Subject: Self-driving floor scrubber for our rental fleet

We rent cleaning machines to supermarkets, clinics and stations, and need a self-driving scrubber-dryer of the 50 cm class for hard indoor floors. Customers don't look after rented machines, so expect door frames, kerbs and people leaning on it. We would take 1,500 a year.

It should carry 24 litres of clean water and 18 litres of dirty, and clean for 2.5 hours on one charge and one fill. Our fleet runs on 24 V and plans on a mean draw of 570 W. Between jobs it should travel at 3 km/h or more, climb 8 degree ramps and cross 40 mm lift gaps.

It must pass an 800 mm doorway, turn round in a 1,200 mm aisle, stay under 1,150 mm high so that people see over it, and weigh no more than 170 kg empty for our tail lifts. It has to stop when it touches somebody, hold on a ramp without power, and let one person push it away when dead. IEC 60335-2-72 and IEC 63327 apply.

Our docks are already installed. Each has two sprung contacts, 100 mm proud of its face: minus at 410 mm above the floor and plus at 448 mm, 40 A. Robots arrive up to 50 mm off centre.

We can pay for a build cost of about €7,000, with tooling spread over three years. Our builder makes floor-care machines in welded steel and moulded plastic; his presses take moulds with one side action at most.

The designer's answer:

**What the brief asks of the machine**

With 24 kg of water it weighs 180 kg. On 8 degrees the slope takes 180 × 9.81 × sin 8° = 246 N. About 60 N of rolling resistance brings that to 306 N. The battery must give 570 W × 2.5 h = 1,425 Wh. At 0.4 L/min the floor takes 60 L in 2.5 hours, so 24 L only lasts if the water is used again.

**Two discs between the wheels**

One 460 mm disc would fit between the tyres, whose inner faces are 482 mm apart. It would also be 460 mm long, and run into the squeegee behind or the front wheels ahead. Two 228 mm discs, 232 mm apart, scrub the same 460 mm in half the length. They turn against each other, so their side pulls cancel. The price is a 4 mm gap between them that only splayed bristles can reach. If trials show a streak there, one disc must be set back to overlap the other.

The deck's 19 kg and a 60 N spring press with 246 N, or 123 N a brush. At a friction of 0.4 and a mean radius of 85 mm each brush needs 4.2 N·m; its gear motor gives 5 N·m. A 1,500 N lead-screw actuator lifts the deck 35 mm on four 120 mm links, against about 325 N of weight and spring. At work its pin hangs halfway down a 30 mm slot, so the deck floats 15 mm each way.

**Driving, holding and being pushed**

Two driven wheels on one axle line turn the robot on the spot. Its nose is 464 mm from the axle, and the corner of a lifted and swung squeegee about 470 mm, so it turns in 940 mm. A single steered driving wheel would need a steering drive as well, and all 306 N of grip under one tyre.

Each 140 mm wheel needs 306 N / 2 × 0.07 m = 10.7 N·m. A gearless hub motor would have to give all of it directly, with its leads leaving through the axle. An upright 200 W gear motor with a 24 to 60 tooth belt gives 0.64 × 8.75 × 2.5 × 0.87 = 12 N·m from stock parts, which suits the cost aim.

A spring-applied 0.6 N·m brake on each motor holds 0.6 × 8.75 × 2.5 / 0.07 = 187 N at the tyre, or 375 N in all against the ramp's 246 N. Nobody can push against that, so two knobs under the lid pull the brakes open by cable.

For a bump I put twice the weight of 180 kg on the drive wheels, 1,770 N each. The axle is 20 mm C45 and sees 1,770 N × 12 mm, or 27 MPa. The rear outrigger takes 55% of the load at a lever of 22 mm on its 20 × 6 mm end: 54 MPa, against 235 MPa for the steel. A knock from the side has the tyre's 70 mm radius as its lever; it governs, and must be worked out before release.

**Lift gaps and ramps**

A 75 mm castor sinks 5.8 mm into a 40 mm gap. Two fixed 140 mm wheels behind the castors run 3 mm clear of the floor and catch the nose after the castors have dropped 4.7 mm. They would scrub in turns if they always touched. Two sprung rollers behind the axle are meant to stop the robot from rearing, and give way at the foot of a ramp.

The nose stands 174 mm ahead of the castors, where a sharp 8 degree ramp has risen 174 mm × tan 8° = 24 mm. The bumper and its rubber skirt therefore end 30 mm up. A skirt 5 mm over the floor would clear only 1.6 degrees, and could trip the switches.

**Stopping on touch**

The bumper slides 15 mm on two spring-loaded carriers, each with its own switch that trips at 2 mm. From 1 m/s the brakes need 0.24 m, so touch alone is too late. The laser scanner first slows the robot. At 0.2 m/s the remaining 13 mm suffices only if the brakes close within 17 ms, so it slows to 0.1 m/s, which allows them about 100 ms. The stop button has two contacts: one drops the motor contactor, the other cuts the wheel drive's torque and the water.

**Picking the water up**

The squeegee trails on an arm, hangs in a spherical bearing and leans with the floor. It swings 8 degrees each way. At that angle its cover comes within about 30 mm of the tyres, and nearer when it floats down, so much more swing would need a longer robot. A 10 kPa vacuum can hold up a 1 m column of water; the riser's mouth is 0.88 m above the floor. Airflow and the hose take some of that vacuum, so the fan's curve has to be checked against them. A pump returns the recovered water through 100 and 50 micron cartridges to the clean tank.

**Weight low, water high**

The 23 kg battery stands on the 10 mm base plate. Its eight 80 Ah cells, about 37 × 130 × 170 mm each, make a row 296 mm long, which fits its 330 × 175 × 215 mm case. Electronics sit on a deck at 400 mm, and both tanks on a shelf at 520 mm, where they fill and drain easily. Turned pillars 30 mm thick join the levels. The frame is laser-cut S235, welded and zinc plated: 1,500 a year doesn't pay for large castings. The 3,000 wheels a year do pay for a die-cast hub.

**Shells within the mould limit**

The upper body is a closed hollow form with camera pockets and a scoop behind the handle, which no plain core could leave. It is rotation moulded in HDPE with a 5 mm wall, then routed open. An injection mould of that size would eat the tooling money. The covers round it are 3 mm ABS. The sides and front covers part in the robot's middle plane, so that each leaves its mould in one straight line, and holes square to the curved skin are drilled afterwards. Only the lid's mould needs a slide, for its camera.

**Meeting the dock**

Two copper strips, 18 mm high and 154 mm wide, stand at the dock's heights. They stand about 20 mm out of the rear cover. The tail reaches 35 mm farther back than the strips, and a squeegee that is both lifted and swung about 75 mm; the dock's contacts reach 100 mm. Strips flush with the cover would leave only 5 mm there, too little for touch edges and the contacts' stroke. An ideal diode keeps the strips dead away from the dock.

**Bought parts, leads and hoses**

Motors, actuators, pumps, sensors, battery and drives are bought; the drives, computer and fuse box come sealed. Heavy leads run over the electronics deck between fuse box, contactor and drives. Leads to deck, squeegee and lid have slack for their travel. The 42 mm suction hose rises from the middle of the squeegee, so swinging barely moves it.

**Building and servicing it**

Wheels, motors and castors go on the welded frame first. The brush deck is built on the bench and raised from below; the fixed front wheels follow, since they hide its link screws. Then come the squeegee arm, battery, electronics deck, tanks on their shelf, upper body, covers, bumper and fairing. Brushes pull off their magnets, and the squeegee comes off by two hand knobs. To reach the battery, the front covers, the front panel and the panel's two lower brackets come off; with its strap loose it then lifts over a lip and slides out forward.

**Check against the brief**

- 50 cm class: 460 mm scrubbed; a literal 500 mm is missed and needs a wider track: will 460 mm do?
- Dirty tank: met, about 18 L where the float shuts. Clean tank: to be measured, as its 25 L to the brim lose some to the cartridges.
- One fill per charge: to be tested, as it hangs on the filters. They don't stop germs: may reused water go on a clinic's floor?
- 24 V: met. 570 W mean: to be measured and likely missed. At the motors' 270 rpm the brushes (2 × 4.2 N·m, 238 W) and fan (250 W) would leave 82 W for losses, driving, pumps and computer. The driver therefore has to hold the brushes at 180 rpm, which takes 158 W and leaves 162 W, but may cost cleaning. Pumps and computer can take 75 W of that, and scanner, cameras, screen, lamp and water valve 28 W, so only 59 W remain for driving and losses. What more can be saved, in brush pressure or suction, has to be found by trial.
- 2.5 hours: to be tested; 80 Ah hold 1,920 Wh against 1,425 Wh, which leaves 495 Wh for ageing and for a battery that can't be emptied fully. A 60 Ah battery would be 6 kg lighter, but leave only 15 Wh.
- Speed: met, 1 m/s (3.6 km/h).
- 8 degree ramp: torque met, 11.9 N·m with both tanks full (198 kg) against 12 N·m rated and 21 N·m at peak; wet grip, rearing and the motors' heat on a long ramp to be tested. Sharp foot: met by the bumper and skirt, 30 mm up against 24 mm. Missed by the lifted squeegee: its front blade is 31 mm up where the foot takes 28 mm, but a lean of 1.9 degrees drops its end by 11 mm. A full swing alone brings one end down to 18 mm, where the foot takes 22 mm. It needs more lift, or a lock against both leaning and swinging.
- Lift gap: to be tested.
- Doorway: met without touch edges, 705 mm, or about 720 mm with the squeegee swung; to be tested with them, as they take some of the 80 mm left.
- Aisle: met, 940 mm plus the touch edges. Tight turns may leave water, because the swing is short. People could slip, so it crosses the wet floor again in a straight line with the water off.
- Height: met, 1,035 mm over the stop button.
- Mass: about 156 kg; to be weighed with the touch edges on, as that nears the 170 kg.
- Stop on touch: to be tested at the nose, where it depends on the scanner; missed at the sides and tail, which have no touch switch. Toes and fingers lower than 30 mm pass under the bumper toward the castors, so the scanner and front cameras must stop the robot short of them; whether they do is to be tested. Pressure-sensitive edges must go on the fairing and squeegee cover. How they hold on the squeegee cover's 3 mm rim, and how their lead follows the swing and unplugs when the squeegee comes off, has to be worked out. The robot turns and backs toward people no faster than 0.1 m/s, as at the nose.
- Holding on a ramp: brakes met, 375 N against 270 N with both tanks full; the tyres' grip on a wet ramp is to be tested. Pushing when dead: to be tested with the brushes down, where a dead actuator leaves them; they add 0.4 × 246 = 98 N.
- Dock: heights and 50 mm off centre met, as the strips are clear to 64 mm each side. With the squeegee lifted and swung, 100 mm − 75 mm = 25 mm are left (21 mm at 50 mm off centre, as the strips are curved) for its touch edges and for the contacts to spring back; whether both fit in that is to be tested at a dock. 40 A: not shown, as the charging fuse is itself 40 A and shouldn't run at its full rating for long; a larger one must be chosen.
- Knocks, kerbs and people leaning on it: to be tested.
- Standards: to be tested. Slowing for people is a safety function, but the scanner in the model has no safety rating, so a rated one must replace it. Those are about 80 mm high or more, so the 44 mm between nose plate and base plate must grow.
- One side action: met.
- 1,500 a year: the processes are chosen for it.
- Cost: not costed; parts, and moulds shared by 4,500 robots, must be quoted against the €7,000. The stock belt drive, laser-cut frame and rotation-moulded body serve it.

The model below doesn't have the touch edges yet, and can't be released without them.

design.py (build123d, millimetres) builds the pieces and their assembly, and ends with product, the parts list, where each made piece names the folder of its shop programs. Its other words: bodies: what moves as one, the first standing still; joins: how the copies of a body hold; joints: a tree, each at 0 in the pose drawn; stops: copies that meet at the end of a range; loops: pins that close a linkage; couples: gears, screws, belts and cables; followers: pushed along until they touch; rolls: how it runs on the floor; springs: their two ends; cables: drawn only; order: each copy with the way it comes from, and how far; show: about six seconds of the product at work; along: threaded on before the wire is fixed; carries: the load of its use; yearly: how many are made in a year; spec: the ratings, loads, sizes and flows of such a product; drives: what moves each axis; tools: tool points with their payload. Part 1 of 5:

FILE: design.py
"""Autonomous floor scrubber-dryer, 50 cm class. The front is -x; the left side is -y."""

from collections import namedtuple
from functools import cache
from math import asin, atan2, cos, degrees, hypot, pi, radians, sin, sqrt, tan

from build123d import *
from build123d.topology.two_d import BRepBuilderAPI_MakeFace, GeomAPI_PointsToBSplineSurface, TColgp_HArray2OfPnt


# ---- Body. Bearings round it are in degrees from the tail (0) over the left side to the nose (180).
# Rows: height, nose, tail, half width, fullness ahead, fullness astern
UPPER_ROWS = [(160, 343, 295, 268, 2.2, 2.3), (560, 311, 292, 268, 2.1, 2.2), (960, 292, 301, 260, 1.8, 2.15)]
LOWER_ROWS = [(160, 351, 319, 274, 2.2, 2.2), (410, 329, 317, 280, 2.15, 2.2), (660, 313, 315, 284, 2.1, 2.2)]
HEM = 160  # lower edge of the covers
COVER_WALL, EDGE_DRAFT = 3, 1
ROTO_WALL = 5
# Lines on the body: bearing, height
BELT_LINE = ((0, 888), (15, 880), (30, 856), (45, 816), (60, 768), (75, 720), (90, 678), (105, 642), (120, 610), (135, 588), (150, 578), (165, 575), (180, 575))
FRONT_SEAM = ((0, 843), (15, 829), (30, 793), (45, 742), (60, 680), (75, 606), (90, 527), (105, 446), (120, 348), (128, 272), (135, 175), (150, -90))
HOSE_LINE = ((0, 801), (15, 788), (30, 752), (45, 699), (60, 633), (75, 556), (90, 474), (150, 130))
RIB_TOP = ((0, 680), (15, 661), (30, 613), (45, 549), (60, 482), (75, 418), (90, 350), (105, 252), (115, 160), (150, -220))
RIB_FOOT = ((0, 657), (15, 634), (30, 579), (45, 511), (60, 442), (75, 374), (90, 297), (100, 228), (107, 163), (150, -290))
REAR_SEAM = ((0, 519), (15, 507), (30, 469), (45, 406), (60, 325), (75, 236), (90, 140), (150, -400))
RIB_VALLEY = 5
SEAM_GAP, TAIL_GAP = 1, 3  # the gap widens where the covers' edges run out along their pull
LEDGE_DEPTH, LEDGE_RAMP = 7, 15  # the covers lap over a sunk ledge of the ribbed sides
FRONT_LEDGE = ((0, 8), (20, 12), (35, 24), (90, 26), (150, 26))  # bearing, width
REAR_LEDGE, SIDE_PULL = 25, 72  # the ribbed sides leave their moulds along this bearing
CHANNEL_HALF, CHANNEL_DEPTH, CHANNEL_END = 31, 26, 75
FRONT_SCREWS, REAR_SCREWS, WELL_NUT_D = (36, 70, 101, 124, 138), (28, 55, 82), 8
FRONT_SONAR, REAR_SONAR, SONAR_BEZEL, SONAR_PITCH, SONAR_HOLE = (144, 205), (40, 228), (62, 40), 28, 19
SPEAKER_AT, SPEAKER_D = (70, 199), 48
DRAIN_D, DRAIN_STAND, DRAIN_CUFF, CLIP_BEARINGS, CLIP_PEG = 30, 20, 2.5, (-38, 0, 38), 8  # the hose ends so many degrees short of its channel
DRAIN_STEM, DRAIN_THREAD, BARB_LENGTH, CLAMP_WIDTH, CLAMP_BAND = 28, 33, 20, 10, 0.6  # push-fit pipe of 28 in a G1 tank connector
LAMP_HEIGHT, LAMP, LAMP_PLUG = 864, (160, 34, 9), 12
# Upper body
INSERT_D, INSERT_FLANGE = 9, 1.5
DECK_TILT, DECK_HEIGHT = 15, 943
DECK = Plane((0, 0, DECK_HEIGHT), (cos(radians(DECK_TILT)), 0, sin(radians(DECK_TILT))), (-sin(radians(DECK_TILT)), 0, cos(radians(DECK_TILT))))
BELT_STEP = 4.5  # it runs on behind the front covers
FLOOR_HEIGHT, FLOOR_FLAT, FLOOR_RISE, FLOOR_EASE = 629, -150, 0.42, 230  # it lies parallel to the deck up to this x, then climbs
FLOOR_HUB, FLOOR_RINGS = 50, 8  # the flat middle from which it is lofted
RIM_ROUND, FOOT_ROUND = 15, 14
BROW_HEIGHT, BROW_RISE, BROW_OUT, BROW_BACK, BROW_SPAN = 802, 55, 30, 20, 26
SCOOP_TOP, SCOOP_DEEPEST, SCOOP_FOOT, SCOOP_DEPTH, SCOOP_END = 16, 84, 126, 29, 75  # measured down from the deck
TANK_WELL = (-330, 174, 188, 140, 100)  # on the deck: front, rear, half width, front and rear corner
DECK_MOUTH = (-195, 195, 165, 125, 110)
BROW_CAMERA = Plane((-276, 0, 715), (0, 1, 0), (-1, 0, 0))
CORNER_CAMERA_YAW = 22
CORNER_CAMERAS = [Plane((-199, side * 163, 764), (0, 0, 1), (-cos(radians(CORNER_CAMERA_YAW)), side * sin(radians(CORNER_CAMERA_YAW)), 0)) for side in (-1, 1)]
CAMERA, SMALL_CAMERA, POCKET_RIM = (90, 25, 12), (60, 20, 12), 10
CAMERA_SCREWS, SMALL_CAMERA_SCREWS, CAMERA_LEAD, GASKET = 45, 32, 13, 2  # a USB-C plug passes the lead's hole
CAMERA_BEZEL = (102, 36, 5)
# On the deck, under the lid: the key switch, a knob to release each brake, and the way of the lid's leads
KEY_AT, RELEASE_AT, RELEASE_D, RELEASE_TRAVEL, LID_LEADS = (-25, 190), (25, 195), 16, 12, ((215, 85), 24)
# Handle
HANDLE_DROP, HANDLE_TUBE, HANDLE_WALL = 69, 32, 2
HANDLE_APEX, HANDLE_CLAMP = 338, 48  # the bender's clamp wants a straight between two bends
HANDLE_HALF = [(290, -28), HANDLE_CLAMP, (120, -48), HANDLE_CLAMP, (50, -66), 18]  # from the middle: bends (radius, angle) and straights
HANDLE_PAD = 2
# Inside the body an arm is bolted to each end of the handle; its pin stands in the body's floor and takes a leaning hand's moment.
HANDLE_SPACER_D, HANDLE_GRIP, HANDLE_ARM, HANDLE_ARM_THICK, HANDLE_PIN, HANDLE_PIN_HOLE = 26, (8.5, 10.5), (140, 36, 20), 10, (19.4, 32), 20
GRIP_D, GRIP_ROOT, GRIP_PITCH, GRIP_HALF = 38, 35, 9, 304
# Front panel and rear cover
PANEL_HALF, PANEL_TOP, PANEL_SINK, PANEL_LAP = 114, 546, 7, 26
DOOR_LAND = 5.5  # beside the panel the covers' edges run out along their pull, and end blunt so far in
PANEL_POCKET = (70, 436, 528, 36)  # half width, foot, top, depth
PANEL_CAMERA_HEIGHT = 494
PANEL_BUMP = (84, 325, 368, 425, 30)  # half width, foot, crest, top, height
REAR_POCKET = (147, 252, 348, 33)
STRIP_HEIGHTS, STRIP_HALF, STRIP_WIDTH, STRIP_THICK = (410, 448), 77, 18, 3
REAR_CAMERA_HEIGHT, REAR_WINDOW = 596, (88, 40)
# Lid
LID_TILT, LID_HEIGHT, LID_WALL, LID_GAP = 8, 993, 3.5, 2
LID = Plane((0, 0, LID_HEIGHT), (cos(radians(LID_TILT)), 0, sin(radians(LID_TILT))), (-sin(radians(LID_TILT)), 0, cos(radians(LID_TILT))))
LID_FOOT = (20, 288, 240, 241, 1.9, 2.2)  # widest at, nose, tail, half width, fullness ahead and astern
LID_CROWN = (35, 268, 213, 210, 1.9, 2.3)
PLINTH_X, PLINTH, PLINTH_HEIGHT, PLINTH_SLOPE = 22, (166, 296), 12, 12
LID_ROOT, BOSS_ROOT = 2, 1  # the radius in inside corners, and where a boss or pocket meets the wall
SCREEN_WINDOW = (110, 216)
STOP_X, STOP_HEAD, STOP_TRAVEL = 159, 12, 4
LID_CAMERA, LID_POCKET = Plane((-208, 0, -34), (0, 1, 0), (-1, 0, 0)), ((0, 42, 30.2, 26), (78, 59, 31.2, 44))  # floor and mouth: depth, half width, top, sill
BUTTONS, BUTTON_HOLE, STOP_HOLE = [(-8, -126), (22, -126), (52, -126), (2, 126), (42, 126)], 8.2, 22.3
SCREEN_BOSSES, SCREEN_BACK = (184, 160), -13
HINGE_AXIS, HINGE_LENGTH, HINGE_BOLTS, HINGE_BOSSES, HINGE_LEAF, LID_OPENS = (268, 6), 120, (236, 14), ((36, 86), (208, 0)), -11, 80
HINGE_BACKING, HINGE_ACCESS = (60, 110, 2), (-200, -148)  # a driver reaches its screws through the floor, between these depths
# Bumper and fairing
BUMPER_PLAN = (-30, 356, 356, 299, 2.2, 2.2)
BUMPER_END, BUMPER_FOOT, BUMPER_TILT, BUMPER_LIP = -33, 30, 2.3, (55, 41)  # bumper and skirt clear the sharp foot of an 8 degree ramp
BUMPER_PROFILE = [(0, 86), (1.5, 94), (6, 101), (14, 107), (26, 114), (40, 120), (54, 125), (68, 129)]  # inset, height at x = 0
BUMPER_SCREW_X, BUMPER_SCREW_Z = -64, (44, 80)
# Each end of the bumper slides on a shoulder screw against a spring of 17 N and works a switch of its own
BUMPER_TRAVEL, SLIDE_X, SLIDE_Y, SLIDE_Z, SLIDE_LENGTH, CARRIER_SHEET = 15, -15, 268, 62, 80, 4
SWITCH_X, SWITCH_Z, SWITCH, SWITCH_SCREWS, SWITCH_TRAVEL = -50, 80, (30, 28, 14), 18, 18  # the carrier meets its stop before the plunger bottoms
SKIRT_FOOT, SKIRT_TOP, SKIRT_THICK, SKIRT_RIB, SKIRT_END = 30, 38, 7, 5, (-54, 92)  # it stays under the bumper's lower screws
FAIRING_PLAN = (10, 361, 361, 320, 2, 2)
FAIRING_FRONT, FAIRING_SHOULDER, FAIRING_TOP, FAIRING_GAP = -9, (121, 5.6), (157, 5), 2  # height at x = 0, tilt
FAIRING_BLEND = 2  # to each side of the shoulder's inside corner
FAIRING_EDGE = [(6, 118), (18, 81), (33, 55), (56, 43), (80, 44), (111, 57), (149, 88), (175, 109), (205, 122), (260, 130), (380, 141)]  # x, height
# Squeegee cover
HOOD_LINE = ((0, 70), (70, 70), (140, 70), (210, 64), (290, 52), (380, 39))  # y, height
HOOD_FRONT, HOOD_REAR, HOOD_ROUND, HOOD_HALF, HOOD_BEAD = 218, 328, 7, 353, (14, 1.5)
HOOD_OUTLINE = [(348, 0), (348, 116), (356, 146), (351, 311), (336, HOOD_HALF), (209, HOOD_HALF), (200, 315), (198, 0)]

# ---- Chassis: a zinc-plated weldment under two bolted decks
SIDES = (-1, 1)
BASE_Z, BASE_THICK, BASE_PLAN = 150, 10, (-316, 292, 246, 244, 244)  # front, rear, half width, corners
BASE_OPENING, HOSE_NOTCH, BELT_NOTCH = (52, 144, 344), (250, 80), (76, 229)
PLATE, LUG_PLATE = 6, 8
RAIL_Y, RAIL_OUTLINE = 286, [(-29, 42), (104, 42), (150, 72), (150, 102), (40, 102), (24, 115), (-2, 115), (-17, 96), (-29, 96)]  # the bumper rides over its front step, which lies 6 lower
OUTRIGGER_X, OUTRIGGER_OUTLINE = (-26, 147), [(178, BASE_Z), (178, 100), (198, 100), (214, 76), (283, 76), (283, 96), (252, 104), (244, BASE_Z)]
CHEEK_Y, CHEEK_OUTLINE = 223, [(-29, 76), (-29, 110), (-42, 110), (-50, 122), (-104, 122), (-130, 114), (-142, 100), (-134, 55), (-46, 55)]
STRUT_Y, STRUT_OUTLINE = 159, [(-60, BASE_Z), (-205, BASE_Z), (-250, 110), (-250, 100), (-178, 100), (-134, 55), (-94, 55), (-60, 110)]
NOSE_Z, NOSE_FRONT, NOSE_REAR, NOSE_CORNER, ACCESS_HOLE = 100, -292, -178, 42, 12
STRAP_BEARINGS, STRAP, FAIRING_BOSS_OUT = (12, 48), (80, 24, 4), 14
PILLAR_D, PILLAR_SPIGOT, PILLAR_THREAD = 30, 12, 18
LOWER_PILLARS = [(x, side * y) for x, y in ((-135, 195), (160, 165)) for side in SIDES]
UPPER_PILLARS = [(x, side * y) for x, y in ((-35, 205), (130, 195)) for side in SIDES]
MID_Z, MID_PLAN, MID_LEADS, LEAD_HOLE = 400, (-285, 280, 240, 238, 238), [(15, -45), (15, 45)], 50  # its top
SHELF_Z, SHELF_PLAN, FRONT_TRUNK, REAR_TRUNK = 520, (-245, 255, 232, 170, 170), -228, 212
SHELF_LEADS, SHELF_LEAD_HOLE = [(28, side * 198) for side in SIDES], 20
BRACKET_HOLE, BRACKET_BOLT, BRACKET_ACROSS, PANEL_BRACKET_Y = 34, 36, 14, 128
STAY_THICK, STAY_WIDTH, FRONT_STAY, REAR_STAY = 4, 24, (-150, 200), (236, 70)
# ---- Running gear
WHEEL_X, WHEEL_Y, WHEEL_D, WHEEL_WIDTH, TREAD_RIBS = 70, 261, 140, 40, 60
IDLER_X, IDLER_Y, IDLER_Z, IDLER_WIDTH, IDLER_SLEEVE = -114, 191, 73, 50, 20  # they run 3 clear of the floor, and carry the nose when the castors have dropped over a threshold
CASTOR_X, CASTOR_Y, CASTOR_D, CASTOR_TRAIL, CASTOR_HOLES = -250, 80, 75, 30, (61.5, 51.5)
# Sprung rollers behind the drive wheels keep it from rearing, and give way at the foot of an 8 degree ramp.
# They stand between the brushes, where the squeegee's swing does not reach
ROLLER_X, ROLLER_Y, ROLLER_D, ROLLER_CLEAR, ROLLER_TRAVEL, ROLLER_STEM, ROLLER_TRAIL = 162, 12, 36, 3, 14, 11, 4
ROLLER_BARREL, ROLLER_GUIDE, ROLLER_FLANGE, ROLLER_BOLTS = 22, (60, 80), (44, 12), ((-24, 0), (0, 0))
SCANNER_X, SCANNER_SCREWS = -212, 40
# Drive wheel, z outboard from the middle of the tyre. Profiles are (radius, z, chamfer)
BEARING_BORE, BEARING_D, BEARING_SEAT, BEARING_WIDTH, BEARING_Z = 20, 32, 31.98, 7, (5, -26)  # 6804; its outer ring turns, and sits tight
HUB_D, HUB_FACE, HUB_RIM, HUB_END, HUB_WALL, HUB_PILOT = 126, 14, -19, -29, 4, 40
HUB_SHOULDER, HUB_POST_THREAD, HUB_POST_POCKET = (14.4, 14.8), 14, 14
HUB_POSTS, HUB_POST_D, POST_TOP, AXLE_BOLTS = 35, 11, -20.5, 21  # bolt circles by their radius
AXLE_FLANGE, TYRE_LIP = (15, 22), (54, HUB_FACE)
AXLE_OUTSIDE = [(10, -29.5, 0.5), (10, -27.3), (9.5, -27.3), (9.5, -26), (10, -26), (10, 12), (11.5, 12, 0.3), (11.5, 15), (28, 15, 0.5), (28, 22, 0.5), (10, 22), (10, 26, 0.5)]
# An upright gear motor drives each wheel by a toothed belt: 0.64 N m x 8.75 x 2.5 x 0.87 = 12 N m at 137 rpm. An 8 degree ramp asks 10.7
BELT_PITCH, BELT_TEETH, BELT_WIDTH, BELT_LAND, BELT_BACK, WHEEL_TEETH, MOTOR_TEETH, PULLEY_FACE = 5, 104, 9, 0.57, 1.2, 60, 24, 10  # 5M
MOUNT_Y, MOUNT_HALF, MOTOR_BOLTS, MOTOR_BOSS, BELT_TAKE_UP = 222, 40, 31, 24, (-5, 3)
MOTOR_GEARBOX, MOTOR_LENGTH, RELEASE_LEVER = (76, 76, 60), 162, 24
# ---- Brush deck
BRUSH_X, BRUSH_Y, BRUSH_D, BRISTLES, BRUSH_BACK = 66, 116, 228, 24, 38
BACK_D, CATCH_RIM, GUARD_D, GUARD_FOOT, GUARD_SCREWS = 208, (70, 8), 220, 18, 70  # the rim on the brush keeps the water over its holes
DECK_Z, DECK_THICK, DECK_PLAN, DECK_LIFT = 54, 10, (160, 400), 35
GEARBOX_D, GEARBOX_SPIGOT, GEARBOX_BOLTS, BRUSH_SHAFT, NOZZLE_X = 96, 50, 38, 14, 4
HUB_MAGNETS, HUB_PINS, MAGNET_SEAT, BRUSH_KEYWAY = 31, 32, (12.1, 4), (5.03, 9.3)  # the keyway to DIN 6885
BRUSH_HUB_OUTSIDE = [(20, 28, 1), (20, BRUSH_BACK), (42, BRUSH_BACK, 0.5), (42, 46, 0.5), (15, 46), (15, 52, 0.5)]
BRUSH_HUB_INSIDE = [(7.015, 28, 0.5), (7.015, 52, 0.5)]
LINK_LENGTH, LINK_WIDTH, LINK_Y, HANGER_Y, LINK_PINS = 120, 18, 41, 32, (76, 106)
LINK_TILT = degrees(asin(DECK_LIFT / 2 / LINK_LENGTH))
HANGER_X = -LINK_LENGTH * cos(radians(LINK_TILT))
ACTUATOR_SHUT, ACTUATOR_EYE, LUG_REACH, LUG_THICK, LUG_Y = 205, 20, 24, 4, 12.5
# The rod's pin hangs at the top of a slot. At work it is let down to the middle, so that the deck stands on its brushes and floats 15 each way.
DECK_PIN_Z, DECK_SLOT, DECK_LET_DOWN = 106, 30, 15
ACTUATOR_TUBE, LUG_HEAD = 188, 10
# The deck weighs 19 kg; the spring adds 60 N.
Spring = namedtuple("Spring", "wire outer coils free fitted")
SPRING_FOOT = DECK_PIN_Z + LUG_HEAD + 3
ACTUATOR_Z = MID_Z - PLATE - LUG_REACH
DECK_SPRING = Spring(2.5, 32, 6, 90, ACTUATOR_Z - ACTUATOR_TUBE - SPRING_FOOT)
BUMPER_SPRING = Spring(1.2, 14, 6, 40, 28)
# ---- Squeegee
ARM_PIVOT, ARM_PLAY, ARM_PLATE_Z, ARM_LUG_X, SQUEEGEE_LIFT = (140, 122), 0.6, 83, 197, 15  # the play on each side takes up the scatter of both weldments
ARM_PIN_Z, ARM_SLOT, ARM_LET_DOWN = 120, 15, 8  # at work the blades float 20 each way
# It hangs in a spherical bearing and leans with the floor; a screw on each side of the bearing sets the blades' pitch
SWIVEL_D, SWIVEL_BALL, SWIVEL_WIDTH, PITCH_SCREWS = 19, 16, 9, 19  # GE 10
SWING_X, SWING_Z, SWING_PIN, SWING_PIN_D = 232, 72, (258, 75), 10
SWING = 8
KNOB_X, KNOB_Y, POST_THREAD = 275, 120, 16
SPIGOT_X, SPIGOT_TOP, SPIGOT_WALL, HOSE_BORE, HOSE_CUFF = 298, 100, 1.5, 38, 20
DUCT_HALF, DUCT_END = 35, 346  # under the plate it leads from the spigot to the vee's point, where the water gathers
SUPPORT_X, SUPPORT_Y, SUPPORT_D, SUPPORT_SCREWS, LIP_BEND = 290, 200, 25, 36, 3  # two wheels carry it once the lips have bent
SQUEEGEE_FRONT, SQUEEGEE_END, SQUEEGEE_APEX, SQUEEGEE_HALF, SQUEEGEE_Z, SQUEEGEE_SHEET = 244, 315, 365, 340, 34, 4
WALL_FOOT, BLADE, BLADE_STRAP, BLADE_SCREW_Z, BLADE_SCREWS = 20, 3, 1.5, 28, (-300, -180, -60, 60, 180, 300)
END_FOOT, END_SCREW_Z, END_SCREWS = 10, 21, (-26, 26)
POST_OUTSIDE = [(6, SQUEEGEE_Z, 0.5), (6, SQUEEGEE_Z + SQUEEGEE_SHEET), (12, SQUEEGEE_Z + SQUEEGEE_SHEET), (12, 65, 0.5), (8, 65), (8, SWING_Z, 0.5)]
# ---- Battery, tanks and electrics
BATTERY_X, BATTERY, BATTERY_STRAP_X, BATTERY_SHEET = -137, (175, 330, 215), -90, 2
BATTERY_PAD, TRAY_LIP, FOAM_FITTED = 5, 11, 0.7  # with its strap loose, the battery lifts over the lip and slides out forward; foam is squeezed by 30%
TANK_WALL, TANK_ROUND, TANK_MOUTH, TANK_BEAD, TANK_LID_ROOT = 6, 14, (130, 280, 50), (24, 6, 10), 1.5
Tank = namedtuple("Tank", "plan height mouth")
CLEAN_TANK = Tank((-215, 19, 182, 110, 20), 355, -85)  # 24 L
WASTE_TANK = Tank((25, 205, 182, 20, 90), 410, 115)  # 18 L at a level of 346, where the float shuts
RISER_TOP, RISER_TAIL, STANDPIPE_TOP, STANDPIPE_TAIL, BREATHER = 360, 36, 380, 20, ((-185, 0), 3)  # the clean tank breathes through its top
FLOAT_D, FLOAT_ASIDE, FLOAT_SEAT, FLOAT_FLOOR = 40, 52, (30, -14), -88  # from the standpipe's mouth; the seat looks down
RISER, VACUUM, SUCTION_PASS = (140, -85), (115, 85), (150, -79)
FINE_FILTERS, STRAINERS, LEVEL_SENSORS = [(-85, -90), (-85, -10)], [(-85, 90), (115, -10)], [(-42, 40), (72, -55)]
PORT_THREAD, PORT_PLAY, PORT_TAIL, NUT_HEIGHT, FILTER_STEM, SEAL, SEAL_FITTED = 21, 0.5, 24, 8, 16, 2, 0.8  # G1/2 bulkheads; their nuts also hold the tanks to the shelf
LARGE_PORT, PIPE_WALL, VACUUM_BOLTS, VACUUM_TURN = (38, 48), 2.5, 81, -20  # pipe, hole for its grommet
FAN_OUTLET, EXHAUST_D, EXHAUST_REACH, EXHAUST_HOLE, SILENCER = (52, -36), 36, 104, 44, (54, 140, 385, 446)  # across, mouth, shoulder, top
Unit = namedtuple("Unit", "at turn size sockets")
UNITS = {
    "Computer": Unit((-185, 0), 90, (150, 110, 50), 11),
    "Wheel driver": Unit((-70, -135), 0, (120, 85, 38), 4),
    "Cleaning driver": Unit((-74, 135), 0, (130, 85, 38), 10),
    "Converter": Unit((-180, -128), 90, (56, 46, 30), 2),
    "Contactor": Unit((-180, 128), 90, (56, 46, 50), 4),
    "Fuse box": Unit((28, 140), 90, (104, 44, 34), 7),
    "Dosing pump": Unit((30, -135), 90, (100, 46, 46), 3),
    "Filter pump": Unit((88, -130), 90, (100, 46, 46), 3),
    "Water valve": Unit((85, -30), 90, (56, 32, 40), 4),
    "Dump valve": Unit((172, -12), 90, (56, 32, 40), 3),  # lets the vacuum draw the clean tank over into the recovery tank
}
BOARD_X, BOARD, BOARD_HOLES, STANDOFF = -68, (100, 140, 1.6), (90, 130), 10
BOARD_COVER, BOARD_COVER_WALL, BOARD_COVER_SCREWS, PLUG_ROW, BOARD_LEAD = (109, 149, 30), 2, 82, 40, 4
BOARD_PLUGS = {
    name: (x, 17 * (k - 3))
    for x, names in ((-PLUG_ROW, "left-sonars wheels bumper computer contactor right-sonars supply"), (PLUG_ROW, "valve battery stop lamp waste-level clean-level cleaning"))
    for k, name in enumerate(names.split())
}
HOLDER_THICK, HOLDER_BOLTS = 20, [(262, -45), (262, 45)]

# ---- Ways of shaping


def steps(start, stop, count):
    return [start + (stop - start) * k / count for k in range(count + 1)]


def spaced(marks, counts):
    """Stations from mark to mark, so many between each two; the pitch changes gently at the marks."""
    run = [v for a, b, n in zip(marks, marks[1:], counts) for v in steps(a, b, n)[:-1]] + [marks[-1]]
    for _ in range(2):
        run[1:-1] = [(a + 2 * b + c) / 4 for a, b, c in zip(run, run[1:], run[2:])]
    return run


def ease(t):
    return (1 - cos(pi * min(max(t, 0), 1))) / 2


@cache
def curve(table, at):
    """A fair curve through a table's rows; it lies level where it crosses the middle plane."""
    k = min(max(sum(row[0] <= at for row in table) - 1, 0), len(table) - 2)

    def slope(i):
        if table[0][0] == 0 and table[i][0] in (0, 180):
            return 0
        a, b = table[max(i - 1, 0)], table[min(i + 1, len(table) - 1)]
        return (b[1] - a[1]) / (b[0] - a[0])

    (a, p), (b, q) = table[k : k + 2]
    t = (at - a) / (b - a)
    return (1 + 2 * t) * (1 - t) ** 2 * p + t * t * (3 - 2 * t) * q + (b - a) * t * (1 - t) * ((1 - t) * slope(k) - t * slope(k + 1))


def fold_bearing(bearing):
    return abs((bearing + 180) % 360 - 180)


def slant(line, bearing):
    """How much more a step in height is than a step square to a line on the body."""
    return hypot(1, (curve(line, bearing + 1) - curve(line, abs(bearing - 1))) / radians(2 * 280))


def oval_radius(bearing, nose, tail, half, ahead, astern):
    c, s = cos(radians(bearing)), abs(sin(radians(bearing)))
    long, n = (nose, ahead) if c < 0 else (tail, astern)
    return ((abs(c) / long) ** n + (s / half) ** n) ** (-1 / n)


def row_at(rows, z):
    z, (a, b, c) = max(z, 0), (row[0] for row in rows)
    shares = ((z - b) * (z - c) / (a - b) / (a - c), (z - a) * (z - c) / (b - a) / (b - c), (z - a) * (z - b) / (c - a) / (c - b))
    return [sum(share * row[i] for share, row in zip(shares, rows)) for i in range(1, 6)]


def radius(rows, bearing, z):
    return oval_radius(bearing, *row_at(rows, z))


def polar(r, bearing, z):
    return Vector(r * cos(radians(bearing)), -r * sin(radians(bearing)), z)


def upper(bearing, z):
    return polar(radius(UPPER_ROWS, bearing, z), bearing, z)


def lower(bearing, z):
    return polar(radius(LOWER_ROWS, bearing, z), bearing, z)


def end_x(rows, y, z, end):
    """The body's x at y and z, at the nose (end = -1) or the tail (1)."""
    nose, tail, half, ahead, astern = row_at(rows, z)
    long, n = (nose, ahead) if end < 0 else (tail, astern)
    return end * long * (1 - (abs(y) / half) ** n) ** (1 / n)


def facing(surface, u, v):
    """A point of a surface of the body, and the way out there."""
    here = surface(u, v)
    out = (surface(u + 0.5, v) - surface(u - 0.5, v)).cross(surface(u, v + 2.5) - surface(u, v - 2.5)).normalized()
    return here, out if out.X * here.X + out.Y * here.Y > 0 else -out


def seat(surface, u, v, depth=0):
    """The plane that touches a surface of the body, so far under it; z points out and x lies level."""
    here, out = facing(surface, u, v)
    return Plane(here - out * depth, Vector(0, 0, 1).cross(out), out)


def opposite(plane):
    """The same seat on the robot's other side."""
    flip = lambda v: Vector(v.X, -v.Y, v.Z)
    return Plane(flip(plane.origin), -flip(plane.x_dir), flip(plane.z_dir))


def oval_points(plan, inset=0, plane=Plane.XY):
    """Round an outline (widest at, nose, tail, half width, fullness ahead and astern), drawn in by inset."""
    middle, nose, tail, half, ahead, astern = plan
    along, across = inset if isinstance(inset, tuple) else (inset, inset)
    return [plane.from_local_coords(polar(oval_radius(a, nose - along, tail - along, half - across, ahead, astern), a, 0) + Vector(middle, 0, 0)) for a in range(0, 360, 6)]


def closed_curve(points):
    return Wire([Edge.make_spline(points, periodic=True, parameters=list(range(len(points) + 1)))])


def oval(plan, inset=0, plane=Plane.XY):
    return closed_curve(oval_points(plan, inset, plane))


def tilted(height, tilt):
    """A plane that rises toward the tail."""
    return Plane((0, 0, height), (cos(radians(tilt)), 0, sin(radians(tilt))), (-sin(radians(tilt)), 0, cos(radians(tilt))))


def control_points(run):
    """The poles of an even cubic spline that follows a run of points."""
    mix = lambda shares, points: tuple(sum(share * p[i] for share, p in zip(shares, points)) for i in range(3))
    padded = lambda run: [mix((3, -3, 1), run[:3]), *run, mix((3, -3, 1), run[:-4:-1])]
    wide = padded(run)
    poles = [mix((-1 / 6, 4 / 3, -1 / 6), wide[k : k + 3]) for k in range(len(run))]
    return [run[0], mix((2 / 3, 1 / 3), poles[:2]), *poles[1:-1], mix((1 / 3, 2 / 3), poles[-2:]), run[-1]]


def skin(sections):
    """A face lofted through sections of as many points each."""
    grid = TColgp_HArray2OfPnt(1, len(sections), 1, len(sections[0]))
    for i in range(1, len(sections) + 1):
        for j in range(1, len(sections[0]) + 1):
            grid.SetValue(i, j, Vector(i, j, 0).to_pnt())
    lofted = GeomAPI_PointsToBSplineSurface()
    lofted.Interpolate(grid, False)
    surface = lofted.Surface()
    for j, column in enumerate(zip(*(control_points([tuple(p) for p in section]) for section in sections)), 1):
        for i, pole in enumerate(control_points(column), 1):
            surface.SetPole(i, j, Vector(pole).to_pnt())
    return Face(BRepBuilderAPI_MakeFace(surface, 1e-7).Face())


def sewn(*faces):
    solid = Solid(Shell(faces)).fix()
    return solid if solid.volume > 0 else Solid(solid.wrapped.Reversed())


def ringed(*bands):
    """A solid lofted through bands of rings, whose points start at the tail and are alike left and right; the first and last ring are flat."""
    lefts = [skin([ring[: len(ring) // 2 + 1] for ring in band]) for band in bands]
    pairs = [(left, left.mirror(Plane.XZ)) for left in lefts]
    rim = lambda side, ring: min(side.edges(), key=lambda e: min(((e @ 0.5) - p).length for p in ring))
    return sewn(*(side for pair in pairs for side in pair), *(Face(Wire([rim(side, bands[end][end]) for side in pairs[end]])) for end in (0, -1)))


def faces_of(surface, sections):
    """A cover's outer and inner face, lofted through sections of a surface. A section is a list of the surface's (u, v)."""
    seats = [[facing(surface, *place) for place in section] for section in sections]
    return [skin([[here - out * depth for here, out in section] for section in seats]) for depth in (0, COVER_WALL)]


def panel(a, b):
    return sewn(a, b, *(Face.make_surface_from_curves(p, q) for p, q in zip(a.edges(), b.edges())))


def side_outline(runs):
    """A face in the middle plane, bounded by runs of (x, z): two points give a line, more a curve; lines join the runs."""
    runs = [[Vector(x, 0, z) for x, z in run] for run in runs]
    edges = []
    for run, following in zip(runs, runs[1:] + runs[:1]):
        if len(run) > 1:
            edges.append(Edge.make_spline(run) if len(run) > 2 else Edge.make_line(*run))
        if (run[-1] - following[0]).length > 1e-6:
            edges.append(Edge.make_line(run[-1], following[0]))
    return Face(Wire(edges))


def side_prism(runs, start, stop, above=None):
    outline = side_outline(runs)
    if above is not None:
        outline = (outline & side_outline([[(-500, above), (500, above)], [(500, 1100), (-500, 1100)]])).face()
    return Solid.extrude(outline.moved(Location((0, start, 0))), (0, stop - start, 0))


def drafted_prism(runs, near, bearing=90, draft=EDGE_DRAFT):
    """Through runs of points on the left side, along a mould's pull, from y = near outward; its sides lean in by the draft."""
    pull = polar(1, bearing, 0)
    ring = [p for run in runs for p in run]
    flat = [p - pull * (p.Y / pull.Y) for p in ring]
    sense = 1 if sum(a.cross(b).Y for a, b in zip(flat, flat[1:] + flat[:1])) > 0 else -1

    def thrown(k, y):
        u, v = (flat[k] - flat[k - 1]).normalized(), (flat[(k + 1) % len(flat)] - flat[k]).normalized()
        out = (u + v).cross(Vector(0, sense, 0)) / (1 + u.dot(v))
        here = flat[k] + pull * (y / pull.Y) + out * (y - ring[k].Y) * tan(radians(draft))
        return here.X, here.Z

    outline = lambda y: side_outline([[thrown(ring.index(p), y) for p in run] for run in runs]).outer_wire().moved(Location((0, y, 0)))
    return Solid.make_loft([outline(near), outline(-300)], ruled=True)


def rounded_plan(front, rear, half, front_r, rear_r, inset=0, plane=Plane.XY):
    with BuildSketch() as plan:
        with Locations(((front + rear) / 2, 0)):
            Rectangle(rear - front - 2 * inset, 2 * (half - inset))
        fillet(plan.vertices().group_by(Axis.X)[0], front_r - inset)
        fillet(plan.vertices().group_by(Axis.X)[-1], rear_r - inset)
    return plane * plan.sketch.face()


def stadium(plane, length, width):
    with BuildSketch() as slot:
        SlotOverall(length, width)
    return plane * slot.sketch.face()


def bore(plane, d, start, stop, at=(0, 0)):
    """A cylinder along a plane's z."""
    return Solid.make_cylinder(d / 2, stop - start, Plane(plane.from_local_coords((*at, start)), plane.x_dir, plane.z_dir))


def cut(*shapes):
    add(list(shapes), clean=False, mode=Mode.SUBTRACT)


def trim(shape):
    add(shape, clean=False, mode=Mode.INTERSECT)


def corners_of(solid, inside=True):
    """The edges at which two faces of a solid meet in a sharp inside corner, or an outside one."""
    faces, found = {}, ShapeList()
    for face in solid.faces():
        for edge in face.edges():
            faces.setdefault(edge, []).append(face)
    for edge, pair in faces.items():
        a, b = (face.normal_at(edge @ 0.5) for face in (pair[0], pair[-1]))
        if a.get_angle(b) > 20 and solid.is_inside(edge @ 0.5 + (a - b).normalized() * 0.2) == inside:
            found.append(edge)
    return found


def boss_roots(hollow, tips):
    """Where bosses meet the wall that they hang from; their tips lie no higher than this."""
    return [edge for edge in hollow.edges() if edge.is_closed and edge.length < 50 and edge.center().Z > tips + 1]


def run_of(moves, start, heading):
    """Places along a flat path of (length) straights and (radius, angle) arcs: a function of the distance, and the whole length."""
    lengths = [m[0] * radians(abs(m[1])) if isinstance(m, tuple) else m for m in moves]

    def place(distance):
        here, way = Vector(*start), radians(heading)
        for move, length in zip(moves, lengths):
            gone = min(max(distance, 0), length)
            if isinstance(move, tuple):
                r = move[0] * (1 if move[1] > 0 else -1)
                here += Vector(sin(way + gone / r) - sin(way), cos(way) - cos(way + gone / r)) * r
                way += gone / r
            else:
                here += Vector(cos(way), sin(way)) * gone
            distance -= length
        return Plane(here, (0, 0, 1), (cos(way), sin(way), 0))

    return place, sum(lengths)


def ribbed_hose(place, start, stop, crest, root, inside, pitch, cuff=0):
    """A corrugated hose along a path, with smooth cuffs."""
    ribs = round((stop - start) / pitch)
    ring = lambda s, d: Wire.make_circle(d / 2, place(s))
    outer = Shell.make_loft([ring(s, root if k % 2 and start + cuff < s < stop - cuff else crest) for k, s in enumerate(steps(start, stop, 2 * ribs))], ruled=True)
    inner = Shell.make_loft([ring(s, inside) for s in steps(start, stop, ribs // 2)])
    return sewn(*outer.faces(), *inner.faces(), *(Face(ring(s, crest), [ring(s, inside)]) for s in (start, stop)))


def post(d, low, high, at=(0, 0), mode=Mode.ADD):
    """A round along z."""
    add(Solid.make_cylinder(d / 2, high - low, Plane((*at, low))), mode=mode)


def elbow(corner, d, *legs):
    """Round legs that meet in a ball; a leg is the way from the corner to its end."""
    ball = Solid.make_sphere(d / 2 + 0.2, Plane(corner, z_dir=Vector(legs[0]).cross(Vector(legs[1]))))
    return [ball, *(bore(Plane(corner, z_dir=leg), d, 0, Vector(leg).length) for leg in legs)]


def drill(d, low, high, *places):
    cut(*(Solid.make_cylinder(d / 2, high - low, Plane((*at, low))) for at in places or [(0, 0)]))


def brick(size, low, at=(0, 0), corner=0, mode=Mode.ADD):
    """A block that stands at a height."""
    with BuildSketch(Plane((*at, low))) as plan:
        RectangleRounded(*size[:2], corner) if corner else Rectangle(*size[:2])
    extrude(plan.sketch, amount=size[2], mode=mode)


def keyway(width, reach):
    """Through a hub, toward +x."""
    brick((reach, width, 200), -100, (reach / 2, 0), mode=Mode.SUBTRACT)


def ring_of(radius, count, start=0):
    return [(radius * cos(radians(start + 360 * k / count)), radius * sin(radians(start + 360 * k / count))) for k in range(count)]


def grid(pitch, at=(0, 0)):
    return [(at[0] + i * pitch[0] / 2, at[1] + j * pitch[1] / 2) for i in SIDES for j in SIDES]


def holes(d, places):
    with Locations(*places):
        Circle(d / 2, mode=Mode.SUBTRACT)


def slots(d, low, high, places):
    """Upright slots; their centres run from low to high about each place."""
    with Locations(*((x, y + (low + high) / 2) for x, y in places)):
        SlotCenterToCenter(high - low, d, rotation=90, mode=Mode.SUBTRACT)


def contour(points, corner=0, sharp=()):
    """A polygon with rounded corners, but for the sharp ones where it is welded on."""
    with BuildSketch() as shape:
        Polygon(*points, align=None)
        if corner:
            fillet([v for v in shape.vertices() if all(hypot(v.X - x, v.Y - y) > 0.01 for x, y in sharp)], corner)
    return shape.sketch


def chamfered(profile):
    """A profile's corners, with its chamfers cut."""
    points = []
    for before, here, after in zip(profile[-1:] + profile[:-1], profile, profile[1:] + profile[:1]):
        corner = Vector(*here[:2])
        ends = [corner + (Vector(*p[:2]) - corner).normalized() * here[2] for p in (before, after)] if len(here) > 2 else [corner]
        points += [(p.X, p.Y) for p in ends]
    return points


def section_of(outside, inside=None):
    """A turned piece's half section, from its outside and its bore, both listed with z rising."""
    return chamfered([*outside, *(inside or [(0, outside[0][1]), (0, outside[-1][1])])[::-1]])


def turned(outside, inside=None, mode=Mode.ADD):
    revolve(Plane.XZ * contour(section_of(outside, inside)), Axis.Z, mode=mode)


def sleeve(outer, inner, low, high):
    with BuildPart() as ring:
        post(outer, low, high)
        drill(inner, low, high)
    return ring.part


def blind_hole(d, plane, depth):
    """A drilled hole with its point, from a plane's origin down."""
    with BuildPart() as hole:
        turned([(0.01, -depth - 0.3 * d), (d / 2, -depth), (d / 2, 0)])
    return plane.location * hole.part


def tapped_hole(d, pitch, plane, depth):
    """A thread so deep, and the tap drill's hole beyond it."""
    return [bore(plane, d, -depth, 0), blind_hole(round(d - pitch + 0.049, 1), plane, depth + 3 * pitch)]


def countersink(d, plane):
    """For an ISO 10642 head, 0.1 under the face."""
    top = 1.12 * d + 0.1
    return Solid.make_cone(top + 1, d / 2, top + 1 - d / 2, Plane(plane.origin + plane.z_dir, z_dir=-plane.z_dir))


Strip = namedtuple("Strip", "corners thickness radius width holes")  # corners (x, z) of its middle line; holes (leg, along it, y, diameter)


def leg_of(strip, leg, along=0, y=0):
    """A plane on a bent strip's middle line."""
    a, b = (Vector(x, 0, z) for x, z in strip.corners[leg : leg + 2])
    way = (b - a).normalized()
    return Plane(a + way * along + Vector(0, y, 0), way, (-way.Z, 0, way.X))


def folded(strip):
    with BuildPart() as bent:
        with BuildSketch(Plane.XZ):
            with BuildLine():
                FilletPolyline(*strip.corners, radius=strip.radius + strip.thickness / 2)
            trace(line_width=strip.thickness)
        extrude(amount=strip.width / 2, both=True)
        for leg, along, y, d in strip.holes:
            cut(bore(leg_of(strip, leg, along, y), d, -strip.thickness, strip.thickness))
    return bent.part


def put(x=0, y=0, z=0, up=(0, 0, 1), ahead=None):
    return Location(Plane((x, y, z), ahead or ((0, 1, 0) if abs(up[0]) > 0.9 else (1, 0, 0)), up))


def flank(y, thickness, x=0, z=0):
    """Stands a plate that is drawn from the side, with its middle at y."""
    return put(x, y + thickness / 2, z, (0, -1, 0))


def on(place, z=0, at=(0, 0), flip=False):
    """A place along another's z; flipped, it looks the other way."""
    return (place.location if isinstance(place, Plane) else place) * Location((*at, z), (180 * flip, 0, 0))


# ---- The ribbed sides and the front panel, and the seats of what is fixed to the covers


def ribbed(bearing, z):
    """The ribbed side: the step from the upper form to the lower, the hose channel, and a ledge along each seam."""
    a = fold_bearing(bearing)
    top, foot = curve(RIB_TOP, a), curve(RIB_FOOT, a)
    t = (top - z) / (top - foot)
    share = (hypot(t, 0.11) - hypot(t - 1, 0.11) + 1) / 2
    r = radius(UPPER_ROWS, a, z) * (1 - share) + radius(LOWER_ROWS, a, z) * share
    square = lambda line: (z - curve(line, a)) / slant(line, a)
    r -= RIB_VALLEY * ease((a - 25) / 35) * ease(1 - square(RIB_TOP) / 70) * (1 - share)
    ledge = ease(square(FRONT_SEAM) / LEDGE_RAMP + 0.72) + ease(0.72 - square(REAR_SEAM) / LEDGE_RAMP)
    lean = slant(HOSE_LINE, CHANNEL_END)
    past = (radians(a - CHANNEL_END) * r - (z - curve(HOSE_LINE, CHANNEL_END)) * sqrt(lean * lean - 1)) / lean
    channel = ease(1 - (hypot(square(HOSE_LINE), max(past, 0)) / CHANNEL_HALF) ** 1.3)
    return polar(r - LEDGE_DEPTH * ledge * (1 - channel) - CHANNEL_DEPTH * channel, bearing, z)


def front_face(y, z):
    """The front panel: a camera pocket whose sill slopes, and a bump under it."""
    half, foot, top, depth = PANEL_POCKET
    x = end_x(UPPER_ROWS, y, z, -1) + PANEL_SINK * hypot(1, y / 220)
    share = ease((half + 7 - abs(y)) / 28) * ease((z - foot + 6) / 52) * ease((top + 6 - z) / 28)
    x += (POCKET_FLOOR - x) * share
    half, foot, crest, top, height = PANEL_BUMP
    x -= height * ease((half + 12 - abs(y)) / 40) * (ease((z - foot) / (crest - foot)) if z < crest else ease((top - z) / (top - crest)))
    return Vector(x, y, z)


def beside(line, bearing, across):
    return curve(line, bearing) + across * slant(line, bearing)


def crossing(line, across, z):
    """The bearing at which a seam, moved across itself, comes down to a height."""
    low, high = 5, 146
    while high - low > 0.01:
        middle = (low + high) / 2
        low, high = (middle, high) if beside(line, middle, across) > z else (low, middle)
    return low


def bracket_seat(surface, u, deck):
    """Where a screw, square to the cover, meets the hole of a bracket on a deck."""
    z = deck + BRACKET_HOLE
    return seat(surface, u, z + facing(surface, u, z)[1].Z * (LEDGE_DEPTH + 1.5))


def both_sides(left):
    return left + [opposite(plane) for plane in left]


def hose_centre(bearing):
    a = abs(bearing)
    z = curve(HOSE_LINE, a)
    return polar(radius(UPPER_ROWS, a, z) - CHANNEL_DEPTH + DRAIN_STAND, bearing, z)


def hose_place(bearing):
    """Square to the drain hose; x points away from the body."""
    here, way = hose_centre(bearing), (hose_centre(bearing + 0.2) - hose_centre(bearing - 0.2)).normalized()
    out = polar(1, bearing, 0)
    return Plane(here, out - way * out.dot(way), way)


POCKET_FLOOR = end_x(UPPER_ROWS, 0, PANEL_POCKET[2], -1) + PANEL_POCKET[3]
FRONT_SEATS = [seat(upper, a, beside(FRONT_SEAM, a, 14)) for a in FRONT_SCREWS]
REAR_SEATS = [seat(lower, a, beside(REAR_SEAM, a, -12)) for a in REAR_SCREWS]
LEDGE_SCREWS = [(REAR_SEAM, -1, HEM), (REAR_SEAM, -1, MID_Z), (FRONT_SEAM, 1, MID_Z), (FRONT_SEAM, 1, SHELF_Z)]
SIDE_SEATS = both_sides([bracket_seat(ribbed, crossing(line, way * BRACKET_ACROSS, z + BRACKET_HOLE), z) for line, way, z in LEDGE_SCREWS])
PANEL_SEATS = both_sides([bracket_seat(front_face, -PANEL_BRACKET_Y, z) for z in (HEM, MID_Z)])
SONAR_SEATS = [seat(upper, *FRONT_SONAR), seat(lower, *REAR_SONAR)]
SPEAKER_SEAT = seat(lower, *SPEAKER_AT)
CLIP_SEATS = [hose_place(a) for a in CLIP_BEARINGS]
DRAIN_END = hose_place(-CHANNEL_END)
DRAIN_PASS = Plane(DRAIN_END.origin, z_dir=(0, 1, 0))
PANEL_CAMERA = Plane((POCKET_FLOOR, 0, PANEL_CAMERA_HEIGHT), (0, 1, 0), (-1, 0, 0))
REAR_CAMERA = Plane((end_x(LOWER_ROWS, 0, REAR_CAMERA_HEIGHT, 1), 0, REAR_CAMERA_HEIGHT), (0, 1, 0), (1, 0, 0))
LAMP_LEAD = Plane((end_x(UPPER_ROWS, 30, LAMP_HEIGHT + 9, 1), -30, LAMP_HEIGHT + 9), (0, 1, 0), (1, 0, 0))


def floor_z(x):
    behind_flat = max(x - FLOOR_FLAT, 0)
    return FLOOR_HEIGHT + x * tan(radians(DECK_TILT)) + FLOOR_RISE * behind_flat**3 / (behind_flat**2 + FLOOR_EASE**2)


def floor_seat(x, y):
    """The underside of the upper body; z points down."""
    slope = (floor_z(x + 1) - floor_z(x - 1)) / 2
    return Plane((x, y, floor_z(x)), (0, 1, 0), (slope, 0, -1))


def shifted(plane, x=0, y=0, z=0):
    return Plane(plane.from_local_coords((x, y, z)), plane.x_dir, plane.z_dir)


def pair_on(plane, pitch):
    return [shifted(plane, side * pitch / 2) for side in SIDES]


def camera_holes(plane, pitch=CAMERA_SCREWS):
    return [(plane, CAMERA_LEAD)] + [(p, 3.4) for p in pair_on(plane, pitch)]


def pierce(holes, reach=COVER_WALL + 2):
    """Drills a thin wall; a hole is a seat and a diameter."""
    cut(*(bore(plane, d, -reach - d / 8, 2 + d / 8) for plane, d in holes))


LID_PADS = [DECK.shift_origin(oval_points(LID_FOOT, 2, DECK)[k]) for k in (22, 38)]
KEY_SEAT, RELEASE_SEATS = shifted(DECK, *KEY_AT), [shifted(DECK, RELEASE_AT[0], side * RELEASE_AT[1]) for side in SIDES]
BODY_SEATS = [floor_seat(x, side * y) for x, y in (FRONT_STAY, REAR_STAY) for side in SIDES]
FAIRING_MOUTH = (0, *row_at(LOWER_ROWS, HEM + 15))
FAIRING_BOSSES = [(side * a, polar(oval_radius(a, *FAIRING_MOUTH[1:]) + FAIRING_BOSS_OUT, side * a, BASE_Z)) for a in STRAP_BEARINGS for side in SIDES]


# ---- Upper body

HANDLE = DECK.offset(-HANDLE_DROP)
handle_half, HANDLE_HALF_LENGTH = run_of(HANDLE_HALF, (HANDLE_APEX, 0), -90)
HANDLE_END = Plane(HANDLE.location * handle_half(HANDLE_HALF_LENGTH).location)  # z points into the body
HANDLE_ENDS = [HANDLE_END, opposite(HANDLE_END)]
HANDLE_ARMS = [Plane(end.offset(HANDLE_GRIP[1]).origin, DECK.z_dir, end.z_dir) for end in HANDLE_ENDS]
HANDLE_PINS = [Plane(arm.from_local_coords((-HANDLE_ARM[0], 0, HANDLE_ARM_THICK / 2)), z_dir=-DECK.z_dir) for arm in HANDLE_ARMS]


def deck_z(x):
    return DECK_HEIGHT + x * tan(radians(DECK_TILT))

def upper_body_wall(bearing, z):
    """The wall's radius, with the belt step, the brow, the scoop behind the handle and the handle's seat."""
    a = fold_bearing(bearing)
    r = radius(UPPER_ROWS, a, z)
    under = deck_z(r * cos(radians(a))) - z
    r -= BELT_STEP * ease((curve(BELT_LINE, a) + 7 - z) / 10)
    if (t := (180 - a) / BROW_SPAN) < 1:
        share, over = (1 - t * t) ** 1.5, z - BROW_HEIGHT - BROW_RISE * t * t
        below, above = BROW_OUT * max(1 + over / 48, 0) ** 2, BROW_OUT - (BROW_OUT + BROW_BACK) * over / 58
        r += share * (below if over < -14 else above if over > 14 else below + (above - below) * ease((over + 14) / 28) - 2.5 * cos(pi * over / 28) ** 2)
    across = (SCOOP_DEEPEST - under) / (SCOOP_DEEPEST - SCOOP_TOP) if under < SCOOP_DEEPEST else (under - SCOOP_DEEPEST) / (SCOOP_FOOT - SCOOP_DEEPEST)
    r -= SCOOP_DEPTH * ease(1 - hypot(across, max(a - SCOOP_END + 9, 0) / 9))
    pad, way = HANDLE_END.offset(HANDLE_PAD), polar(1, a, 0)
    if abs(a - SCOOP_END) < 25:
        flat = (pad.origin - Vector(0, 0, z)).dot(pad.z_dir) / way.dot(pad.z_dir)
        r += (flat - r) * ease((40 - (polar(flat, a, z) - pad.origin).length) / 22)
    return r


def upper_body_section(bearing):
    """Points up one radial section: floor, wall and deck, with both corners rounded."""
    a, c = fold_bearing(bearing), cos(radians(bearing))
    wall = lambda z: Vector(upper_body_wall(a, z), z)
    floor = lambda r: Vector(r, floor_z(r * c))
    deck = lambda r: Vector(r, deck_z(r * c))
    foot, rim = floor(280), deck(280)
    for _ in range(6):
        foot, rim = floor(wall(foot.Y).X), deck(wall(rim.Y).X)
    corner = lambda p, q, r: [p * (1 - t) ** 2 + q * 2 * t * (1 - t) + r * t * t for t in steps(0, 1, 5)]
    start = foot.Y + FOOT_ROUND
    belt = max(curve(BELT_LINE, a), start + 7)
    heights = spaced([start, belt - 3, belt + 7, belt + 7 + (rim.Y - belt) * max(0.1, 1 - 165 / (rim.Y - belt)), rim.Y - RIM_ROUND], [2, 3, 9, 22])
    points = [floor(r) for r in steps(FLOOR_HUB, foot.X - FOOT_ROUND, FLOOR_RINGS)[:-1]]
    points += corner(floor(foot.X - FOOT_ROUND), foot, wall(start))[:-1] + [wall(z) for z in heights[:-1]]
    points += corner(wall(heights[-1]), rim, deck(rim.X - RIM_ROUND)) + [deck(rim.X - RIM_ROUND - 5)]
    return [polar(p.X, bearing, p.Y) for p in points]


@cache
def upper_body_form(depth):
    """The shut moulding, so far under its skin."""
    bearings = range(0, 360, 2)
    grid = [upper_body_section(a) for a in bearings]

    def way(p, q, r):
        return (q - p) * ((r - q).length / (q - p).length) + (r - q) * ((q - p).length / (r - q).length)

    rings = []
    for j in range(1, len(grid[0]) - 1):
        round_ = [way(grid[i - 1][j], section[j], grid[(i + 1) % len(grid)][j]) for i, section in enumerate(grid)]
        rings.append([section[j] + along.cross(way(*section[j - 1 : j + 2])).normalized() * depth for section, along in zip(grid, round_)])
    level = tilted(floor_z(0), degrees(atan2(floor_z(40) - floor_z(-40), 80))).offset(depth)
    rings.insert(0, [level.from_local_coords(polar(FLOOR_HUB, a, 0)) for a in bearings])
    rings[-1] = [p - DECK.z_dir * (DECK.to_local_coords(p).Z + depth) for p in rings[-1]]
    rings = [[DECK.to_local_coords(p) for p in ring] for ring in rings]
    with BuildPart() as form:
        add(ringed(rings[: FLOOR_RINGS + 1], rings[FLOOR_RINGS:]), clean=False)
        for pocket in CAMERA_POCKETS:
            cut(camera_pocket(*pocket, depth).moved(DECK.location.inverse()))
        walls = form.faces().sort_by(SortBy.AREA)[-2:]
        rims = [edge for wall in walls for edge in wall.edges() if any((DECK.from_local_coords(edge @ 0.5) - pocket[0].origin).length < 100 and abs((edge @ 0.5).Y) > 1 for pocket in CAMERA_POCKETS)]
        fillet(rims, POCKET_RIM - depth)
    return form.part


# The pocket under the brow and the two upright ones at the corners: floor, its size, the way to the mouth, its size
CAMERA_POCKETS = [(BROW_CAMERA, (104, 38), (-46, 0, -12), (164, 64))] + [(plane, (106, 40), (-70, 19 * side, -18), (156, 72)) for plane, side in zip(CORNER_CAMERAS, SIDES)]


def camera_pocket(plane, floor, way, mouth, depth):
    way = plane.to_local_coords(plane.origin + Vector(way))

    def section(z):
        sides = []
        for small, large, shift in zip(floor, mouth, way):
            slopes = [(shift + side * (large - small) / 2) / way.Z for side in SIDES]
            sides.append([side * (small / 2 + depth * hypot(1, slope)) + slope * z for side, slope in zip(SIDES, slopes)])
        return stadium(shifted(plane, *((a + b) / 2 for a, b in sides), z), *(b - a for a, b in sides))

    with BuildPart() as pocket:
        loft([section(-depth), section(way.Z)])
        fillet(pocket.faces().sort_by(Axis(plane.origin, plane.z_dir))[0].edges(), 4 + depth)
    return pocket.part


def upper_body_holes():
    """In the frame of the deck."""
    holes = [hole for pocket in CAMERA_POCKETS for hole in camera_holes(pocket[0])] + [(plane, INSERT_D) for plane in BODY_SEATS] + [(LAMP_LEAD.offset(-BELT_STEP), LAMP_PLUG)] + [(pad, 4) for pad in LID_PADS]
    holes += [(Plane(end.offset(HANDLE_PAD).origin, end.x_dir, -end.z_dir), HANDLE_SPACER_D + 0.5) for end in HANDLE_ENDS] + [(shifted(DECK, HINGE_BOLTS[0], side * HINGE_BOLTS[1]), 5.5) for side in SIDES]
    holes += [(KEY_SEAT, STOP_HOLE), (shifted(DECK, *LID_LEADS[0]), LID_LEADS[1])] + [(plane, RELEASE_D + 0.5) for plane in RELEASE_SEATS]
    return [(Plane(DECK.location.inverse() * plane.location), d) for plane, d in holes]


def make_upper_body():
    with BuildPart() as body:
        add(upper_body_form(0), clean=False)
        cut(upper_body_form(ROTO_WALL))
        well = Solid.extrude(rounded_plan(*TANK_WELL, plane=Plane.XY.offset(-320)), (0, 0, 150)).split(tilted(-218, 11), Keep.BOTTOM)  # through the floor only
        cut(Solid.extrude(rounded_plan(*DECK_MOUTH, plane=Plane.XY.offset(-15)), (0, 0, 30)), well)
        cut(*(bore(pin, HANDLE_PIN_HOLE, 0, HANDLE_PIN[1]).moved(DECK.location.inverse()) for pin in HANDLE_PINS))
        drill(HANDLE_PIN_HOLE, *HINGE_ACCESS, *((HINGE_BOLTS[0], side * HINGE_BOLTS[1]) for side in SIDES))
        pierce(upper_body_holes(), ROTO_WALL + 3)
    return body.part


# ---- Navy covers. Sides and front covers part in the middle plane, so that they leave their moulds


def ribbed_sections():
    sections = []
    for bearing in spaced([-6, 62, 84, 147], [30, 18, 42]):
        a = abs(bearing)
        near = lambda line, across: curve(line, a) + across * slant(line, a)
        top, foot = curve(RIB_TOP, a), curve(RIB_FOOT, a)
        clear = near(FRONT_SEAM, -72 + 36 * ease((a - 84) / 30))
        marks = [near(FRONT_SEAM, 48), near(FRONT_SEAM, 6), clear, top + 12, foot - 12, near(REAR_SEAM, 14), near(REAR_SEAM, -6), near(REAR_SEAM, -REAR_LEDGE - 22)]
        sections.append([(bearing, z) for z in spaced(marks, [6, 24, 6, 12, 7, 6, 6])])
    return sections


def ribbed_outline(margin=0):
    """The edges of the two ledges; between them run the hem and the tail."""
    runs = []
    for surface, line, across in ((upper, FRONT_SEAM, lambda a: curve(FRONT_LEDGE, a) + margin), (lower, REAR_SEAM, lambda a: -REAR_LEDGE - margin)):
        end = crossing(line, across(120), HEM - margin)
        runs.append([seat(surface, a, beside(line, a, across(a)), LEDGE_DEPTH).origin for a in steps(8, end, round(end / 5))])
    front, rear = runs
    return [front[::-1], [Vector(330, 0, run[0].Z + 3) for run in runs], rear]


@cache
def ribbed_faces():
    return faces_of(ribbed, ribbed_sections())


@cache
def ribbed_side():
    with BuildPart() as side:
        add(panel(*ribbed_faces()), clean=False)
        trim(drafted_prism(ribbed_outline(), -0.1, SIDE_PULL))
    return side.part


def rear_window():
    return Solid.extrude(stadium(REAR_CAMERA.offset(0.55), *REAR_WINDOW), (-15, 0, 0))


def side_holes(side):
    holes = [(plane.offset(-LEDGE_DEPTH), WELL_NUT_D) for plane in FRONT_SEATS + REAR_SEATS] + [(plane, 4.5) for plane in SIDE_SEATS[: len(LEDGE_SCREWS)]]
    if side > 0:
        holes = [(opposite(plane), d) for plane, d in holes]
    pegs = [Plane(clip.from_local_coords((-DRAIN_STAND, 0, CLIP_PEG)), clip.z_dir, clip.x_dir) for clip in CLIP_SEATS]
    return holes + [(peg, 5) for peg in pegs if peg.origin.Y * side > 0]


def finished_side(side):
    with BuildPart() as cover:
        add(ribbed_side() if side < 0 else ribbed_side().mirror(Plane.XZ), clean=False)
        cut(rear_window())
        pierce(side_holes(side))
        if side > 0:
            cut(bore(DRAIN_PASS, DRAIN_STEM + 2, -2 * DRAIN_STAND, 0))
    return cover.part


def make_left_side():
    return finished_side(-1)


def make_right_side():
    return finished_side(1)


def front_outline(margin=0):
    gap, half, top = SEAM_GAP - margin, PANEL_HALF - 4 * margin, PANEL_TOP - margin
    belt = [upper(a, beside(BELT_LINE, a, -gap)) for a in steps(172, 8, 20)]
    seam = [upper(a, beside(FRONT_SEAM, a, gap + TAIL_GAP * ease((22 - a) / 14))) for a in steps(8, crossing(FRONT_SEAM, gap, HEM - margin), 32)]
    door = [Vector(end_x(UPPER_ROWS, half, z, -1), -half, z) for z in steps(HEM - margin, top - 12, 5)]
    lintel = [Vector(end_x(UPPER_ROWS, half - 10, top, -1), 10 - half, top), Vector(-325, 0, top)]
    return [belt, [Vector(315, 0, p.Z + 2) for p in (belt[-1], seam[0])], seam, door, lintel, [Vector(-325, 0, belt[0].Z)]]


FRONT_SECTIONS = [[(a, z) for a in steps(-6, 186, 32)] for z in steps(130, 910, 8)]


@cache
def front_faces():
    return faces_of(upper, FRONT_SECTIONS)


def door_land():
    """What a front cover loses of its edge beside the panel."""
    edge, top = DOOR_LAND - PANEL_HALF, PANEL_TOP - 12
    with BuildPart() as room:
        with BuildSketch(Plane.YZ.offset(-250)):
            Polygon((edge, HEM - 5), (edge + 10, HEM - 5), (edge + 10, top + 4), (edge, top), align=None)
        extrude(amount=-100)
    return room.part


@cache
def front_cover():
    with BuildPart() as cover:
        add(panel(*front_faces()), clean=False)
        trim(drafted_prism(front_outline(), -0.1))
        cut(door_land())
    return cover.part


def cover_holes(side):
    holes = [(plane, 4.5) for plane in FRONT_SEATS] + [(plane, SONAR_HOLE) for plane in pair_on(SONAR_SEATS[0], SONAR_PITCH)]
    return holes + [(LAMP_LEAD, LAMP_PLUG)] if side < 0 else [(opposite(plane), d) for plane, d in holes]
